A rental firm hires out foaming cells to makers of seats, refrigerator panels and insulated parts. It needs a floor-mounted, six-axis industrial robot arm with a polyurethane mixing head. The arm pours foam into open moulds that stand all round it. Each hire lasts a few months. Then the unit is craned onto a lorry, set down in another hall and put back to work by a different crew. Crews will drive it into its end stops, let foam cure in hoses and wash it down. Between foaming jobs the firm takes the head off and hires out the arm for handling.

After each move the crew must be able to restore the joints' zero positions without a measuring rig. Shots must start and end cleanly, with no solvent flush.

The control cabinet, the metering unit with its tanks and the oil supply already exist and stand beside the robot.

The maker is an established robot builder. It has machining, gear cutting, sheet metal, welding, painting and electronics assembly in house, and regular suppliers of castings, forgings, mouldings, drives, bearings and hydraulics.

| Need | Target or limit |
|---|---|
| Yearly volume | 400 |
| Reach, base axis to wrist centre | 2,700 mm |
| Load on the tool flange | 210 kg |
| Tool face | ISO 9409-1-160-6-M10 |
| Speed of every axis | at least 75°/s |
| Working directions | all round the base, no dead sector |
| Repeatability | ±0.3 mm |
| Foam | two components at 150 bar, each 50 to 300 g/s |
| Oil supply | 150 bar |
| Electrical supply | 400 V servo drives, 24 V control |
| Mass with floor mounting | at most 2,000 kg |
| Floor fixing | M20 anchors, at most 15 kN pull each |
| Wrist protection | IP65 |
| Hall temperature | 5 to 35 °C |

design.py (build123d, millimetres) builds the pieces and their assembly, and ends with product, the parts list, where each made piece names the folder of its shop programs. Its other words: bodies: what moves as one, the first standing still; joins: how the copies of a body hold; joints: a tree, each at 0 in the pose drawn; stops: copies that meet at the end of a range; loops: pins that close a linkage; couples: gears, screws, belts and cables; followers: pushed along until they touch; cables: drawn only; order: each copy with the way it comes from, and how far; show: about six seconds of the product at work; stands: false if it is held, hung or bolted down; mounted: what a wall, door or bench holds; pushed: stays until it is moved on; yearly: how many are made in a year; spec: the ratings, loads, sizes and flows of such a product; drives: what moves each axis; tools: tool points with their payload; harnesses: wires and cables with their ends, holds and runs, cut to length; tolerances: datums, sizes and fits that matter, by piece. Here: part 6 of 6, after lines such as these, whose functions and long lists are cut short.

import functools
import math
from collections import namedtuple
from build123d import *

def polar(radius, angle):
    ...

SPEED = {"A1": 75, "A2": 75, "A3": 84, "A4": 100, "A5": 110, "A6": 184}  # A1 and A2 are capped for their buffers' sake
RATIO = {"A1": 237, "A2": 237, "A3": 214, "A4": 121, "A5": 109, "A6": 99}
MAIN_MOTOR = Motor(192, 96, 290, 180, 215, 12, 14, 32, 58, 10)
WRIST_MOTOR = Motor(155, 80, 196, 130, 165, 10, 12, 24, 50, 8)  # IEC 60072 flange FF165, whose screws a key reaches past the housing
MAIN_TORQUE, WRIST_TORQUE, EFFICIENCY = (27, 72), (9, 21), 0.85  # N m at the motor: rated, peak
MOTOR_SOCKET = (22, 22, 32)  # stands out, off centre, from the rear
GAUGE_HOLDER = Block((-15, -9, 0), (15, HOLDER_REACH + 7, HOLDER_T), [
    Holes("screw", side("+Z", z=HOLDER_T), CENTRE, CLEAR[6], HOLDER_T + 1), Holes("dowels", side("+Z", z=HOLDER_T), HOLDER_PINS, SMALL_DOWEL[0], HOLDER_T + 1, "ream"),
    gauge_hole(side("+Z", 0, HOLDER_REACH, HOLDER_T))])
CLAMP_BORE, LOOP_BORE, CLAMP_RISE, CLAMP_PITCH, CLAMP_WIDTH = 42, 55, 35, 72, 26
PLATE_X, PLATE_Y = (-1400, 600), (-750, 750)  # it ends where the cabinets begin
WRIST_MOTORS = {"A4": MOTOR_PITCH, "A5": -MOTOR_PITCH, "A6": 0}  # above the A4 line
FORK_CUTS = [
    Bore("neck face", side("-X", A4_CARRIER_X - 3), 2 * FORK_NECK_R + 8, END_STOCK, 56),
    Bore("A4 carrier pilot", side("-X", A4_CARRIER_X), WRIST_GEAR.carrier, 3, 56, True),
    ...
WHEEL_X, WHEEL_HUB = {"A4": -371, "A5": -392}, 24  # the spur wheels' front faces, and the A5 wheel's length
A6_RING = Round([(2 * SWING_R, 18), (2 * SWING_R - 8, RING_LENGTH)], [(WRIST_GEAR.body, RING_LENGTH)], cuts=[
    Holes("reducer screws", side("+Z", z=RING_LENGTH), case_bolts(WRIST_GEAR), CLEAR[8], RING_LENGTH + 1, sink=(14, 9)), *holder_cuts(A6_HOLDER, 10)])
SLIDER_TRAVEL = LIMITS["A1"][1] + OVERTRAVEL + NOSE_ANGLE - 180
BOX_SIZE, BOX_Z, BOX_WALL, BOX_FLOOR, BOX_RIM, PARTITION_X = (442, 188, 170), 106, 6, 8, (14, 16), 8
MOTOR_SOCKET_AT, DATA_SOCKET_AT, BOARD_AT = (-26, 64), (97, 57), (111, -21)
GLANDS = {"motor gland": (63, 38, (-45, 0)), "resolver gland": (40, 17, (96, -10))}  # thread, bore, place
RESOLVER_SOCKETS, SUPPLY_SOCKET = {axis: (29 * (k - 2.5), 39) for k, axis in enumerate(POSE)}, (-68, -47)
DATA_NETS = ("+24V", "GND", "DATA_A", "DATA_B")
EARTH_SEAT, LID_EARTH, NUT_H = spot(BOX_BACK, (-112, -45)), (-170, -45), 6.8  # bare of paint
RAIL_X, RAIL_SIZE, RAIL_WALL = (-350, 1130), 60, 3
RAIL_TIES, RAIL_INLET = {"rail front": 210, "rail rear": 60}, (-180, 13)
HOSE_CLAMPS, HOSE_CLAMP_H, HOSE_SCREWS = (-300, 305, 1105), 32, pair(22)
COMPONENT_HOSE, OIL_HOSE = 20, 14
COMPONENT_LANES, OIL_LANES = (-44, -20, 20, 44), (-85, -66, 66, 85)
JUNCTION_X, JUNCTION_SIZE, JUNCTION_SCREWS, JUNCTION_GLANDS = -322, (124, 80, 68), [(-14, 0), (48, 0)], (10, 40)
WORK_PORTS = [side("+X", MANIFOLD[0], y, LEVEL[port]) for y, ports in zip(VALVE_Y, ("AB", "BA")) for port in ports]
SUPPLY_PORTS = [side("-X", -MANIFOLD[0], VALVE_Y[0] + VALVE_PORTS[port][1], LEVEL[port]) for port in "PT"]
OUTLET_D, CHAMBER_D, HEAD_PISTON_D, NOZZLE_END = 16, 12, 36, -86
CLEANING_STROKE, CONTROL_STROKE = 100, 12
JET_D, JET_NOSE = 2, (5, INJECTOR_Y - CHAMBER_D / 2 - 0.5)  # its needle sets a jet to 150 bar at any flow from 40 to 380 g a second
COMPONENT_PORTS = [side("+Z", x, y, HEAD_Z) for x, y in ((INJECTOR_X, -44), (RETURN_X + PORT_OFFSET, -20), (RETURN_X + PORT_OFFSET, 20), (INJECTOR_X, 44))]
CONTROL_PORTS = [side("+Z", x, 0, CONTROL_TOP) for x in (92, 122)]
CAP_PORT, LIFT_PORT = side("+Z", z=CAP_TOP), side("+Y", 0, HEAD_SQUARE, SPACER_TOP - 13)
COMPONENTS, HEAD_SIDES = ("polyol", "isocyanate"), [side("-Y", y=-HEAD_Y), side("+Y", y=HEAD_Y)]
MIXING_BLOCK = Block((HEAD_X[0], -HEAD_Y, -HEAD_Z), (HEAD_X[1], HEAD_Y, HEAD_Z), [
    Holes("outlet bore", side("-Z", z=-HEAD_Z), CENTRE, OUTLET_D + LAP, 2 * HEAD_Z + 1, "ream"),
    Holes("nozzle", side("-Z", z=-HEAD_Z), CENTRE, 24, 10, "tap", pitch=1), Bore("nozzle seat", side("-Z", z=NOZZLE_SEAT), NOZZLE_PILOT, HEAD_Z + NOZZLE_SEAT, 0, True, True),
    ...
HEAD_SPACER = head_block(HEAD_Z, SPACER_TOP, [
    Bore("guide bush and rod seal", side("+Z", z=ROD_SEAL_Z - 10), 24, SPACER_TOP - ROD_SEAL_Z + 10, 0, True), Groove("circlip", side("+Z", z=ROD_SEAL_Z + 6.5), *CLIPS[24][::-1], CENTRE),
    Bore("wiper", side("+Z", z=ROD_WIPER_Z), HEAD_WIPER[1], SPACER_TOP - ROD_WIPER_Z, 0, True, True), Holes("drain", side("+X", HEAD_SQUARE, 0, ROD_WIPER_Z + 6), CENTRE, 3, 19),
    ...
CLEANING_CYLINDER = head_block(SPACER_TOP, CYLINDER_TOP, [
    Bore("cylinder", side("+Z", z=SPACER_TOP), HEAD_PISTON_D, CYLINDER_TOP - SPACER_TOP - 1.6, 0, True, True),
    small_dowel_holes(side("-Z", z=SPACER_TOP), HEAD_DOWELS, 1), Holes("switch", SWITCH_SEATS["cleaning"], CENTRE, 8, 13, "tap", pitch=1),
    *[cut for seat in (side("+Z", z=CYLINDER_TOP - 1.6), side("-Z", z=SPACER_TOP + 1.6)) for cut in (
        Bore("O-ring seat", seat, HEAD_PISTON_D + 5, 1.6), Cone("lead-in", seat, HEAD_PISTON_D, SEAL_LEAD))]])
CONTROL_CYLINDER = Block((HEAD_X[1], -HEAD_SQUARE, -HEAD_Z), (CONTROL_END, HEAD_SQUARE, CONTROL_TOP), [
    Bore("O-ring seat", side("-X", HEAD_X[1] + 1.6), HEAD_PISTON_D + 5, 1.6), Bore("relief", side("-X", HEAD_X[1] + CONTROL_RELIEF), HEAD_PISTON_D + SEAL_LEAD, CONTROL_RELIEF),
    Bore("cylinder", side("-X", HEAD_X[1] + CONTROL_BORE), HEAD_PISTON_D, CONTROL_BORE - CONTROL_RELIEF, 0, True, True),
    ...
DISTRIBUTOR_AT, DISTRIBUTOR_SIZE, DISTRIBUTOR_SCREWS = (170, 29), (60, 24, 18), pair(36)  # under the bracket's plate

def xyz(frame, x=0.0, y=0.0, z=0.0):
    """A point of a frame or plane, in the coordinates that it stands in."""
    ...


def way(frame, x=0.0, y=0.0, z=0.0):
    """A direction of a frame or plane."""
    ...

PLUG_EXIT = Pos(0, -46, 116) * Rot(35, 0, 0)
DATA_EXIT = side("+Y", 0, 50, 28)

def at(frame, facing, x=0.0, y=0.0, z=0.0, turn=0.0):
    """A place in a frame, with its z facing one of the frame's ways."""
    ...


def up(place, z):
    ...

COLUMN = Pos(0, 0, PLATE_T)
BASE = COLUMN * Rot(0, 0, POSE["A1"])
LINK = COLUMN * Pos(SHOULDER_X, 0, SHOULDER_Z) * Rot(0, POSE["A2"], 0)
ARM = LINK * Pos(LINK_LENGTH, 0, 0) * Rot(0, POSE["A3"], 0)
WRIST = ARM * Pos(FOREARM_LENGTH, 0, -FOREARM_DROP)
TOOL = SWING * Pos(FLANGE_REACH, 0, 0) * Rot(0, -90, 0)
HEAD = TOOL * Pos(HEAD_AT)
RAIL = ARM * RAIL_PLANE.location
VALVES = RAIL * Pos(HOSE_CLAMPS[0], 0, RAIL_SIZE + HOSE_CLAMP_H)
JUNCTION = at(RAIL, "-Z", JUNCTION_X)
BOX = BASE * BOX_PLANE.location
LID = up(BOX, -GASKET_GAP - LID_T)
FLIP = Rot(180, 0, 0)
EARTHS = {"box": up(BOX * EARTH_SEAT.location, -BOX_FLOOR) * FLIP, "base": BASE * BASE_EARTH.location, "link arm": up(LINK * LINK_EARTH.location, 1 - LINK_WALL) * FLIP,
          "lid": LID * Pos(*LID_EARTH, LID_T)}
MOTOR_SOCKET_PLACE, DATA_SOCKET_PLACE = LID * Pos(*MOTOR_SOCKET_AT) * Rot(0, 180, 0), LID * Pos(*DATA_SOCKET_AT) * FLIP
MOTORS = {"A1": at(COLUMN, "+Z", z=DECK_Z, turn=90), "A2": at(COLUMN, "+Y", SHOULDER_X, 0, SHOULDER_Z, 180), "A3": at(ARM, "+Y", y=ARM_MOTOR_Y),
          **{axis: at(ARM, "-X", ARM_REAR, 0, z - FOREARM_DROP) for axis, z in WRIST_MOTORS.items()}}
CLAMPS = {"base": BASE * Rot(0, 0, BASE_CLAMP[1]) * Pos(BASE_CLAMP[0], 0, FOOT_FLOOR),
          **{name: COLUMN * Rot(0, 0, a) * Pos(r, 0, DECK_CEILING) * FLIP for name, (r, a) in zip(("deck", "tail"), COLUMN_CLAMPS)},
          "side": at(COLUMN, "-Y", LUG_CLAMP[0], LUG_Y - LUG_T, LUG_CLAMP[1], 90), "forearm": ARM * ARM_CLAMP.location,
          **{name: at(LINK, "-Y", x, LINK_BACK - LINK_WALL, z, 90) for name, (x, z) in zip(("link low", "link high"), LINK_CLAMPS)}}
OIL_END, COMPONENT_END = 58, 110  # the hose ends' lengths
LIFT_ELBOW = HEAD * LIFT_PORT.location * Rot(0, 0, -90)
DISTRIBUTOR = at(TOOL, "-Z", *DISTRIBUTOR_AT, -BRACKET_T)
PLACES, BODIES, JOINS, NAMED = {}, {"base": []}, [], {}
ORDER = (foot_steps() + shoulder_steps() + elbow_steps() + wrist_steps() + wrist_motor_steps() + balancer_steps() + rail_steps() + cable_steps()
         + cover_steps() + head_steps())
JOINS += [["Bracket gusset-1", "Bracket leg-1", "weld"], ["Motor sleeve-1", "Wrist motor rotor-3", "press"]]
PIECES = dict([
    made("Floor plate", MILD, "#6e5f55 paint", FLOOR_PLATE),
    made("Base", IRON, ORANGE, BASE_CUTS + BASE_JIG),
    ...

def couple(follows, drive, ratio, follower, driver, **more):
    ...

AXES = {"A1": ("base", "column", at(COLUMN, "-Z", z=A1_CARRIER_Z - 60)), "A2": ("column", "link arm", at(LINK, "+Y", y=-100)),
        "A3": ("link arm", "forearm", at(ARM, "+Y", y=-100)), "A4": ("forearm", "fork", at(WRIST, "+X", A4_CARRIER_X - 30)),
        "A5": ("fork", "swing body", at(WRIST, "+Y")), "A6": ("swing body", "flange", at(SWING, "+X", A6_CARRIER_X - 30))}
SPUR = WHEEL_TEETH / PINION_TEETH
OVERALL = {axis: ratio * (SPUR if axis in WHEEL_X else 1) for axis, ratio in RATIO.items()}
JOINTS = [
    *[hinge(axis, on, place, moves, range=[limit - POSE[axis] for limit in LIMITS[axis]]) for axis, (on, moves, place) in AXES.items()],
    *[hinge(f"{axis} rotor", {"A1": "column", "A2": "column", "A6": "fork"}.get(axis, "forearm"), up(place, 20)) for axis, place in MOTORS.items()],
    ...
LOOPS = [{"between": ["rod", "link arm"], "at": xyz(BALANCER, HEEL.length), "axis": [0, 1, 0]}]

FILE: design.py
COUPLES = [
    couple("A1 rotor", "A1", RATIO["A1"], "Main reducer pinion-1", "Main reducer carrier-1", unit=True),
    couple("A2 rotor", "A2", -RATIO["A2"], "Main reducer pinion-2", "Main reducer case-2", unit=True),
    couple("A3 rotor", "A3", -RATIO["A3"], "Elbow reducer pinion-1", "Elbow reducer carrier-1", unit=True),
    *[couple(f"{axis} input", axis, RATIO[axis] * (1 if axis == "A4" else -1), f"{axis} reducer input-1", f"{axis} reducer carrier-1", unit=True) for axis in WRIST_MOTORS],
    couple("A4 pinion", "A4 input", -SPUR, "A4 pinion-1", "A4 wheel-1"),
    {"follows": "A5 cross shaft", "drive": "A5 input", "between": ["Pulley-1", "Pulley-4"], "belt": "A5 belt-1"},
    couple("A5 tube", "A5 cross shaft", -1, "Mitre gear 25-1", "Mitre gear 20-2"),
    couple("A5 pinion", "A5 tube", -SPUR, "A5 pinion-1", "A5 wheel-1"),
    *[couple(f"{axis} jointed shaft", f"{axis} pinion", -1, f"Jointed shaft-{k}", f"Wrist joint cup-{k}") for k, axis in enumerate(WHEEL_X, 1)],
    *[couple(f"{axis} rotor", f"{axis} jointed shaft", -1, f"Motor joint cup-{k}", f"Jointed shaft-{k}") for k, axis in enumerate(WHEEL_X, 1)],
    couple("A6 swing shaft", "A6 input", -1, "Mitre gear 20-5", "Mitre gear 20-4"),
    {"follows": "A6 cross shaft", "drive": "A6 swing shaft", "between": ["Pulley-2", "Pulley-3"], "belt": "A6 belt-1"},
    couple("A6 rotor", "A6 cross shaft", 1, "Mitre gear 20-1", "Mitre gear 20-3")]


def drive(axis):
    size, (rated, peak) = ("Wrist", WRIST_TORQUE) if axis in WRIST_MOTORS else ("Main", MAIN_TORQUE)
    number = (int(axis[1]) - 1) % 3 + 1
    return {"joint": axis, "by": [f"{size} motor stator-{number}", f"{size} motor rotor-{number}"], "rated": round(rated * OVERALL[axis] * EFFICIENCY - 50, -2),
            "peak": round(peak * OVERALL[axis] * EFFICIENCY - 50, -2), "speed": SPEED[axis], "brake": True, **({"with": "A4"} if axis in ("A5", "A6") else {})}


OIL_BAR = 150
PISTON_FORCE = round(OIL_BAR / 10 * math.pi / 4 * (HEAD_PISTON_D ** 2 - OUTLET_D ** 2), -2)
DRIVES = [*map(drive, AXES), *[{"joint": f"{name.lower()} piston", "by": [f"{name} cylinder-1", f"{name} piston-1"], "rated": PISTON_FORCE, "peak": PISTON_FORCE, "speed": 300}
                               for name in ("Control", "Cleaning")]]
FLOWS = [{"of": component, "bar": 150, "in": xyz(HEAD * face.location, z=COMPONENT_END - 3), "out": xyz(HEAD, z=NOZZLE_END + 3), "bore": JET_D / 2,
          "open": {"cleaning piston": CLEANING_STROKE, "control piston": CONTROL_STROKE}, "shut": {"cleaning piston": CLEANING_STROKE, "control piston": 0}}
         for component, face in zip(COMPONENTS, COMPONENT_PORTS[::3])]


# ================================================================ wiring
# Supply rails, all from the controller's cabinet:
#   400 V three-phase from six servo drives, one for each motor: 15 A to A1, A2 and A3, 7 A to A4, A5 and A6, through the motor socket;
#   24 V from each drive's brake output, 2 A to A1, A2 and A3, 1 A to A4, A5 and A6, on two more cores of the motor's cable;
#   24 V, 0.3 A to the resolver board, through the data socket; the board makes 12 V for the resolvers, 5 V for their converters and 3.3 V for its logic;
#   24 V, 1.25 A from two outputs of the metering unit's controller to the valve coils, through the junction box;
#   24 V, 0.03 A from there to the head's two switches: the control piston opens only with the rod up, and the rod comes down only with that piston shut.
# Each motor's resolver and thermistor reach an input of the board by a screened cable of four pairs. The glands earth all screens where they enter the box.
# The cabinet fuses each rail. The motor cable brings an earth core for each motor's frame, and a 6 mm2 protective conductor to the socket's earth contact.
# That goes on to the connector box's stud, and from there one lead each to studs on the lid, the base and the link arm.
# The motors' jackets end inside their gland. Their cores, the resolver cables and the earth leads lie in loops, so that the lid comes 130 mm off with all of them on it.
# The stop buttons are on cabinet and pendant: they open the drives' contactors, which drops the brakes, and let the valves close the head.
def resolver_nets(axis):
    return [f"{net}{axis[1]}" for net in ("EXC", "EXCLO", "SIN", "SINLO", "COS", "COSLO", "TEMP")] + ["GND"]


def end(copy, by, place, **more):
    return {"on": copy, "by": by, "at": xyz(place), "out": way(place, z=1), **more}


def copy_at(place, piece):
    return next(copy for copy, there in NAMED.items() if piece in copy and (there.position - place.position).length < 0.1)


def clamped(name):
    place, copy = CLAMPS[name], copy_at(CLAMPS[name], "clamp")
    return {"by": copy, "at": xyz(place, z=CLAMP_RISE), "along": way(place, y=1), "after": copy}


def gripped(copy):
    return {"by": copy, "at": xyz(NAMED[copy], z=4), "along": way(NAMED[copy], z=1), "after": copy}


def earthed(name, nut=0, turn=0):
    """A ring terminal on one of an earth stud's nuts."""
    place = up(EARTHS[name], nut * (NUT_H + 1)) * Rot(0, 0, turn)
    return end(copy_at(place, "Nut M8"), "ring M8", at(place, "+X", 7.5, 0, NUT_H), row=way(place, z=1))


def loose(frame, point, along, **more):
    return {"at": xyz(frame, *point), "along": way(frame, *Vector(along).normalized()), **more}


def led(frame, *points):
    return [xyz(frame, *point) for point in points]


def motor_ends(axis):
    size, data = ("Wrist", WRIST_MOTOR) if axis in WRIST_MOTORS else ("Main", MAIN_MOTOR)
    (out, off, back), case = MOTOR_SOCKET, f"{size} motor case-{(int(axis[1]) - 1) % 3 + 1}"
    return {f"{axis} {use}": end(case, plug, at(MOTORS[axis], "+X", data.size / 2 + out, y, data.length - back))
            for use, plug, y in (("power", "M23 6", off), ("resolver", "M23 8", -off))} | {
            f"{axis} input": {"board": "Resolver board-1", "ref": f"J{axis[1]}", "keyed": "axis number on a sleeve"}}


def motor_cores(axis):
    """Net, pole of the motor socket, pin of the motor, mm2, colour and amps."""
    size, amps, brake = (1.5, 7, 1) if axis in WRIST_MOTORS else (4, 15, 2)
    cores = [(f"{axis} U", size, "black", amps), (f"{axis} V", size, "brown", amps), (f"{axis} W", size, "grey", amps), ("PE", size, "green-yellow", 0),
             (f"{axis} BRAKE+", 0.75, "red", brake), (f"{axis} BRAKE-", 0.75, "blue", brake)]
    return [(net, str(6 * int(axis[1]) - 6 + pin), str(pin), *more) for pin, (net, *more) in enumerate(cores, 1)]


def motor_cables(axis):
    size, d = (1.5, 9.5) if axis in WRIST_MOTORS else (4, 12.5)
    return [{"kind": f"6x{size} screened robot cable", "d": d, "from": "jackets", "to": f"{axis} power",
             "cores": [[net, pole, pin, f"{colour} {mm2} mm2", amps] for net, pole, pin, mm2, colour, amps in motor_cores(axis)]},
            {"kind": "4x2x0.14 screened robot cable", "from": f"{axis} input", "to": f"{axis} resolver",
             "cores": [[net, str(pin), str(pin), colour, 0.03] for pin, (net, colour) in enumerate(zip(resolver_nets(axis), CORE_COLOURS), 1)]}]


CORE_COLOURS, CONDUIT = ("white", "brown", "green", "yellow", "grey", "pink", "blue", "red"), "conduit 32"
MOTOR_CORES = [core for axis in MOTORS for core in motor_cores(axis)]
EARTH_POLE, LID_LOOP = str(len(MOTOR_CORES) + 1), 310
TAILS = {"A1": (235, 240), "A2": (360, 305), "A3": (435, 415), "A4": (275, 255), "A5": (565, 540), "A6": (410, 390)}  # free lengths to the power plug and the resolver plug
A1_LOOP = [(370, 80, 50), (380, 45, 50), (380, 10, 50), (380, -28, 52), (370, -56, 110), (350, -66, 220), (325, -56, 330), (305, -26, 384), (305, 12, 386)]  # radius, angle, height


def tails(axis, breakout, points=()):
    return [[breakout, length, *points, f"{axis} {use}"] for use, length in zip(("power", "resolver"), TAILS[axis])]


def covered(cover, *via):
    return {"via": list(via), "cover": cover}


CABLE_SET = {
    "name": "Cable set", "after": "Connector box-1",
    "ends": {"motors": end("Motor socket-1", "lead", up(MOTOR_SOCKET_PLACE, -12) * FLIP, amps=25),
             "jackets": loose(BOX, (*GLANDS["motor gland"][2], BOX_SIZE[2] - 22), (0, 0, 1), by="strip"),
             "box earth": earthed("box", 1, -90), "arm earth": earthed("box", 2, -90), "base earth": earthed("base", turn=90), "link earth": earthed("link arm", turn=90),
             **{name: data for axis in MOTORS for name, data in motor_ends(axis).items()}},
    "holds": {**{name: clamped(name) for name in CLAMPS}, **{name: gripped(f"Gland M{d}-1") for name, (d, _, _) in GLANDS.items()},
              "foot": loose(BASE, (-255, 165, 80), (0.5, 0.85, -0.2)),
              "column": loose(COLUMN, (140, 272, 386), (-0.9, 0.4, 0)), "shoulder": loose(COLUMN, (-25, 305, 530), (0, 0, 1)),
              "elbow": loose(CLAMPS["forearm"], (0, 110, CLAMP_RISE), (0, 1, 0)), "wrist motors": loose(ARM, (-260, 170, 225), (-0.5, 0.7, -0.5)),
              **{name: loose(RAIL, (x, RAIL_SIZE / 2 + 13, RAIL_SIZE / 2), (1, 0, 0), tie="Hose rail-1") for name, x in RAIL_TIES.items()}},
    "runs": [*[[f"{axis} input", LID_LOOP, *led(BOX, (BOARD_AT[0] - x, 55, 80)), "resolver gland"] for axis, (x, _) in RESOLVER_SOCKETS.items()],
             covered("ties", "resolver gland", 170, "foot"), covered("ties", "motors", LID_LOOP, *led(BOX, (-105, 55, 62), (-130, -10, 88)), "jackets"),
             covered("ties", "jackets", 26, "motor gland", 275, "foot", 220, "base"),
             ["box earth", 95, "motor gland"], ["arm earth", 105, "motor gland"], ["foot", 225, "base earth"], ["link high", 140, "link earth"],
             covered("conduit 42", "base", 2000, *led(COLUMN, *[(*polar(r, a), z) for r, a, z in A1_LOOP]), "deck"),
             covered("braid", "deck", 68, "column", 260, *led(COLUMN, (15, 300, 432)), "shoulder"), *tails("A1", "shoulder"), *tails("A2", "shoulder"),
             covered(CONDUIT, "column", 655, *led(COLUMN, *[(*polar(r, a), 386) for r, a in ((280, 95), (262, 130), (256, 165))]), "tail"),
             covered("braid", "tail", 552, *led(COLUMN, (-215, -200, 380), (-175, -320, 385), (-90, -370, 435)), "side"),
             covered(CONDUIT, "side", 1130, *led(COLUMN, (200, -365, 490), (390, -300, 550), (470, -255, 700)), *led(LINK, (200, -235, -115)), "link low"),
             covered("ties", "link low", 346, "link high"),
             covered(CONDUIT, "link high", 1100, *led(LINK, (1100, -238, -15)), *led(ARM, (30, -330, 0), (120, -375, 95), (240, -275, 125)), "forearm"),
             covered("braid", "forearm", 111, "elbow", 335, *led(RAIL, (360, 135, -35)), "rail front", 150, "rail rear", 235, "wrist motors"),
             *tails("A3", "elbow", led(ARM, (275, 290, 50))), *[run for axis, z in WRIST_MOTORS.items() for run in tails(axis, "wrist motors", led(ARM, (-335, 250, z)))]],
    "wires": [["PE", "box earth.1", "base earth.1", "4 mm2 green-yellow"], ["PE", "arm earth.1", "link earth.1", "4 mm2 flex green-yellow"],
              *[[net, f"motors.{pole}", f"jackets.{pole}", f"{mm2} mm2 flex {colour}", amps] for net, pole, _, mm2, colour, amps in MOTOR_CORES]],
    "cables": [cable for axis in MOTORS for cable in motor_cables(axis)]}
DATA_LEAD = {
    "name": "Data lead", "after": "Resolver board-1",
    "ends": {"board": {"board": "Resolver board-1", "ref": "J7"}, "socket": end("Data socket-1", "solder", up(DATA_SOCKET_PLACE, -12) * FLIP, row=way(LID, 1), pitch=4)},
    "runs": [covered("twisted", "board", 120, "socket")],
    "wires": [[net, f"board.{pin}", f"socket.{pin}", f"AWG24 {colour}", 0.3] for pin, (net, colour) in enumerate(zip(DATA_NETS, ("red", "black", "white", "blue")), 1)]}
EARTH_LEAD = {
    "name": "Earth lead", "after": earthed("box")["on"],
    "ends": {"socket": end("Motor socket-1", "lead", MOTOR_SOCKET_PLACE * Pos(0, -48, -12) * FLIP), "stud": earthed("box", turn=180)},
    "runs": [["socket", LID_LOOP + 40, *led(BOX, (-180, -65, 70)), "stud"]], "wires": [["PE", f"socket.{EARTH_POLE}", "stud.1", "6 mm2 flex green-yellow"]]}
LID_LEAD = {
    "name": "Lid lead", "after": earthed("box", 3)["on"], "ends": {"lid": earthed("lid", turn=90), "stud": earthed("box", 3, -150)},
    "runs": [["lid", LID_LOOP, *led(BOX, (-195, 65, 70)), "stud"]], "wires": [["PE", "lid.1", "stud.1", "4 mm2 flex green-yellow"]]}


def outside_cable(name, kind, d, start, length, points, last, **load):
    """A cable that goes on to a cabinet."""
    return {"name": name, "ends": {"robot": start, "cabinet": {"by": "open", "at": xyz(last), "out": way(last, z=1)}},
            "runs": [["robot", length, *points, "cabinet"]], "cables": [{"kind": kind, "d": d, "from": "robot", "to": "cabinet", **load}]}


GLAND = at(JUNCTION, "-X", -JUNCTION_SIZE[0] / 2 - 17, 0, 30)
HARNESSES = [
    CABLE_SET, DATA_LEAD, EARTH_LEAD, LID_LEAD,
    outside_cable("Motor cable", "12x4 + 12x1.5 + 12x0.75 + 1x6 cable", 26, end("Motor socket-1", f"heavy-duty {EARTH_POLE}", NAMED["Motor plug-1"] * PLUG_EXIT, drawn="Motor plug-1", amps=25), 2435,
                  led(COLUMN, (-900, -50, 50), (-1100, 0, 14), (-1320, 140, 14), (-1350, 440, 14), (-1120, 580, 14), (-900, 410, 14), (-970, 160, 20), (-1190, 55, 42)),
                  at(COLUMN, "+X", PLATE_X[0], -20, 14),
                  cores=[*[[net, pole, pole, f"{colour} {mm2} mm2", amps] for net, pole, _, mm2, colour, amps in MOTOR_CORES], ["PE", EARTH_POLE, EARTH_POLE, "green-yellow 6 mm2", 0]]),
    outside_cable("Data cable", "2x2x0.5 screened cable", 9, end("Data socket-1", "M23 6", NAMED["Data plug-1"] * DATA_EXIT.location, drawn="Data plug-1"), 2100,
                  led(COLUMN, (-660, 40, 18), (-790, -30, 6), (-790, -220, 5), (-980, -340, 5), (-1170, -210, 5), (-1020, -100, 5), (-930, -200, 5), (-1200, -330, 16)),
                  at(COLUMN, "+Y", PLATE_X[0] + 40, -680, 5), amps=0.3),
    *[{"name": f"Valve lead {k}",
       "ends": {"box": end("Junction box-1", "lead", at(JUNCTION, "-Y", x, -JUNCTION_SIZE[1] / 2 - 17, 30)),
                "coil": end(f"Valve-{k}", "lead", at(NAMED[f"Valve-{k}"], "+X", 79, 0, 68))},
       "runs": [["box", length, *led(VALVES, (x, 135, -50), (95 + x, 90, 110)), "coil"]],
       "cables": [{"kind": "3x0.75 cable", "from": "box", "to": "coil", "amps": 1.25}]} for k, x, length in zip((2, 1), JUNCTION_GLANDS, (415, 490))],
    *[{"name": f"Switch lead {k}",
       "ends": {"switch": end(f"Proximity switch-{k}", "lead", at(NAMED[f"Proximity switch-{k}"], "+X", 10, 0, 18)),
                "plug": end("Distributor-1", "M8 3", at(DISTRIBUTOR, "-Y", x, -DISTRIBUTOR_SIZE[1] / 2 - 6, DISTRIBUTOR_SIZE[2] / 2), keyed="number on a sleeve")},
       "runs": [["switch", length, *led(HEAD, *points), "plug"]], "cables": [{"kind": "3x0.25 cable", "from": "switch", "to": "plug", "amps": 0.03}]}
      for k, x, length, points in ((1, -8, 445, [(70, 70, 110), (-40, 130, 230)]), (2, 8, 280, [(10, 100, 300)]))]]


# ================================================================ hoses: polyol and isocyanate, each there and back, and the head's oil
# These are bought assemblies. They, the valves' control cable and the switches' master cable, which runs inside the rail, are drawn without a cut length
def station(body, frame, point=(0, 0, 0), heading=(0, 0, 1)):
    return [body, xyz(frame, *point), way(frame, *Vector(heading).normalized())]


def lane(y, clamps):
    return [station("forearm", RAIL, (x + u, y, RAIL_SIZE + HOSE_CLAMP_H / 2), (1, 0, 0)) for x in clamps for u in (-22, 22)]


def sag(y, lag):
    """From the metering unit's side, up behind the arm."""
    return [station("base", Pos(), (PLATE_X[0], y, 900 - lag), (1, 0, 0.15)), station("base", Pos(), (-930 + lag, y, 1330), (0.42, 0, 1))]


def arch(y, lag):
    return [station("fork", WRIST, (238 + lag, 0.7 * y, 150 + lag), (1, 0, -0.75))]


# Each valve's spring puts the pressure on its port A, which closes the head.
OIL_INLETS = [*[up(HEAD * face.location, OIL_END) for face in CONTROL_PORTS[::-1]], at(LIFT_ELBOW, "+X", 48, 0, 22), up(HEAD * CAP_PORT.location, OIL_END)]
HOSES = [{"d": d, "finish": "black rubber", "through": through} for d, through in [
    *[(COMPONENT_HOSE, sag(y, lag) + [station("forearm", ARM, (-765 + lag / 3, y, 130), (0.3, 0, 1))] + lane(y, HOSE_CLAMPS) + arch(1.5 * y, 25)
       + [station("flange", HEAD, (face.origin.X + 50, 1.6 * face.origin.Y, 400), (0, 0, -1)), station("flange", HEAD * face.location, (0, 0, COMPONENT_END), (0, 0, -1))])
      for y, face, lag in zip(COMPONENT_LANES, COMPONENT_PORTS, (60, 20, 0, 40))],
    *[(OIL_HOSE, [station("forearm", VALVES * face.location, (0, 0, OIL_END))] + lane(y, HOSE_CLAMPS[1:]) + arch(y, lag) + [station("flange", inlet, heading=(0, 0, -1))])
      for y, face, inlet, lag in zip(OIL_LANES, WORK_PORTS, OIL_INLETS, (-20, -5, -10, 5))],
    *[(OIL_HOSE, sag(y, -20) + [station("forearm", ARM, (-775, y, 190), (0.3, 0, 1)), station("forearm", VALVES * face.location, (0, 0, OIL_END), (0, 0, -1))])
      for y, face in zip((-68, -86), SUPPLY_PORTS)],
    (9, sag(66, 50) + [station("forearm", RAIL, (-490, 0, -120), (0.25, 0, 1)), station("forearm", GLAND, heading=(0, 0, -1))]),
    (6, [station("forearm", at(JUNCTION, "+X", JUNCTION_SIZE[0] / 2 + 17, 0, 30)), station("forearm", RAIL, (*RAIL_INLET, 0), (0.7, 0, 1)),
         *[station("forearm", RAIL, (x, RAIL_INLET[1], RAIL_SIZE / 2), (1, 0, 0)) for x in (RAIL_INLET[0] + 70, RAIL_X[1])], *arch(0, 10),
         station("flange", HEAD, (12, 60, 380), (0, 0, -1)), station("flange", HEAD, (-25, 58, 290), (-1, -0.2, -0.4)),
         station("flange", at(DISTRIBUTOR, "-X", DISTRIBUTOR_SIZE[0] / 2 + 12, 0, DISTRIBUTOR_SIZE[2] / 2))])]]

# A close pair of small dowel holes is reamed in one set-up, to a stated position.
DOWEL_PAIRS = {"Wrist fork": FORK_CUTS, "A6 clamp ring": A6_RING.cuts, "Gauge holder": GAUGE_HOLDER.cuts, "Mixing block": MIXING_BLOCK.cuts,
               "Head spacer": HEAD_SPACER.cuts, "Cleaning cylinder": CLEANING_CYLINDER.cuts, "Control cylinder": CONTROL_CYLINDER.cuts}
TOLERANCES = {name: {"features": [{"at": xyz(cut.face, *at, -cut.depth / 2), "d": cut.d, "position": 0.025}
                                  for cut in cuts if cut.name == "dowels" for at in cut.spots]} for name, cuts in DOWEL_PAIRS.items()}

product = {
    "name": "Foam dispensing robot",
    "yearly": 400,
    "pieces": PIECES,
    "bodies": BODIES,
    "joins": JOINS,
    "tolerances": TOLERANCES,
    "joints": JOINTS,
    "loops": LOOPS,
    "couples": COUPLES,
    "followers": [{"joint": "A1 stop", "between": ["Stop slider-1", "Rotating column-1"], "pushed": True}],
    "stops": [*[{"joint": "A1 stop", "at": k * SLIDER_TRAVEL, "between": [f"Long stop buffer-{n}", "Stop tray-1"]} for n, k in ((1, -1), (2, 1))],
              {"joint": "control piston", "at": 0, "between": ["Control piston-1", "Mixing block-1"]},
              {"joint": "control piston", "at": CONTROL_STROKE, "between": ["Control piston-1", "Control cylinder-1"]},
              {"joint": "cleaning piston", "at": 0, "between": ["Cleaning piston-1", "Head spacer-1"]},
              {"joint": "cleaning piston", "at": CLEANING_STROKE, "between": ["Cleaning piston-1", "Cleaning cap-1"]}],
    "drives": DRIVES,
    "tools": [{"on": "Tool flange-1", "at": xyz(TOOL), "payload_kg": 210}],
    "harnesses": HARNESSES,
    "cables": HOSES,
    "order": ORDER,
    "show": [{"move": {"A1": -18, "A2": 38, "A3": -12, "A5": -26}, "seconds": 1.5},
             {"move": {"cleaning piston": CLEANING_STROKE}, "seconds": 0.4}, {"move": {"control piston": CONTROL_STROKE}, "seconds": 0.2},
             {"move": {"A1": 0, "A2": 50, "A3": -32, "A4": 12, "A5": -18, "A6": 25}, "seconds": 1.1},
             {"move": {"A1": 18, "A2": 38, "A3": -12, "A4": -12, "A5": -26, "A6": -25}, "seconds": 1.1},
             {"move": {"control piston": 0}, "seconds": 0.2}, {"move": {"cleaning piston": 0}, "seconds": 0.4},
             {"move": dict.fromkeys(AXES, 0), "seconds": 1.5}],
    "stands": False,
    "mounted": ["Floor plate-1"],  # its anchors belong to the floor, and are left out
    # Mass: 1,260 kg of arm, 470 of floor plate, and an estimated 45 of rail, valves and head.
    "spec": {"grams": 1775000, "volts": 400, "mates": [["Tool flange-1", "PCD 160"]], "flows": FLOWS},
}
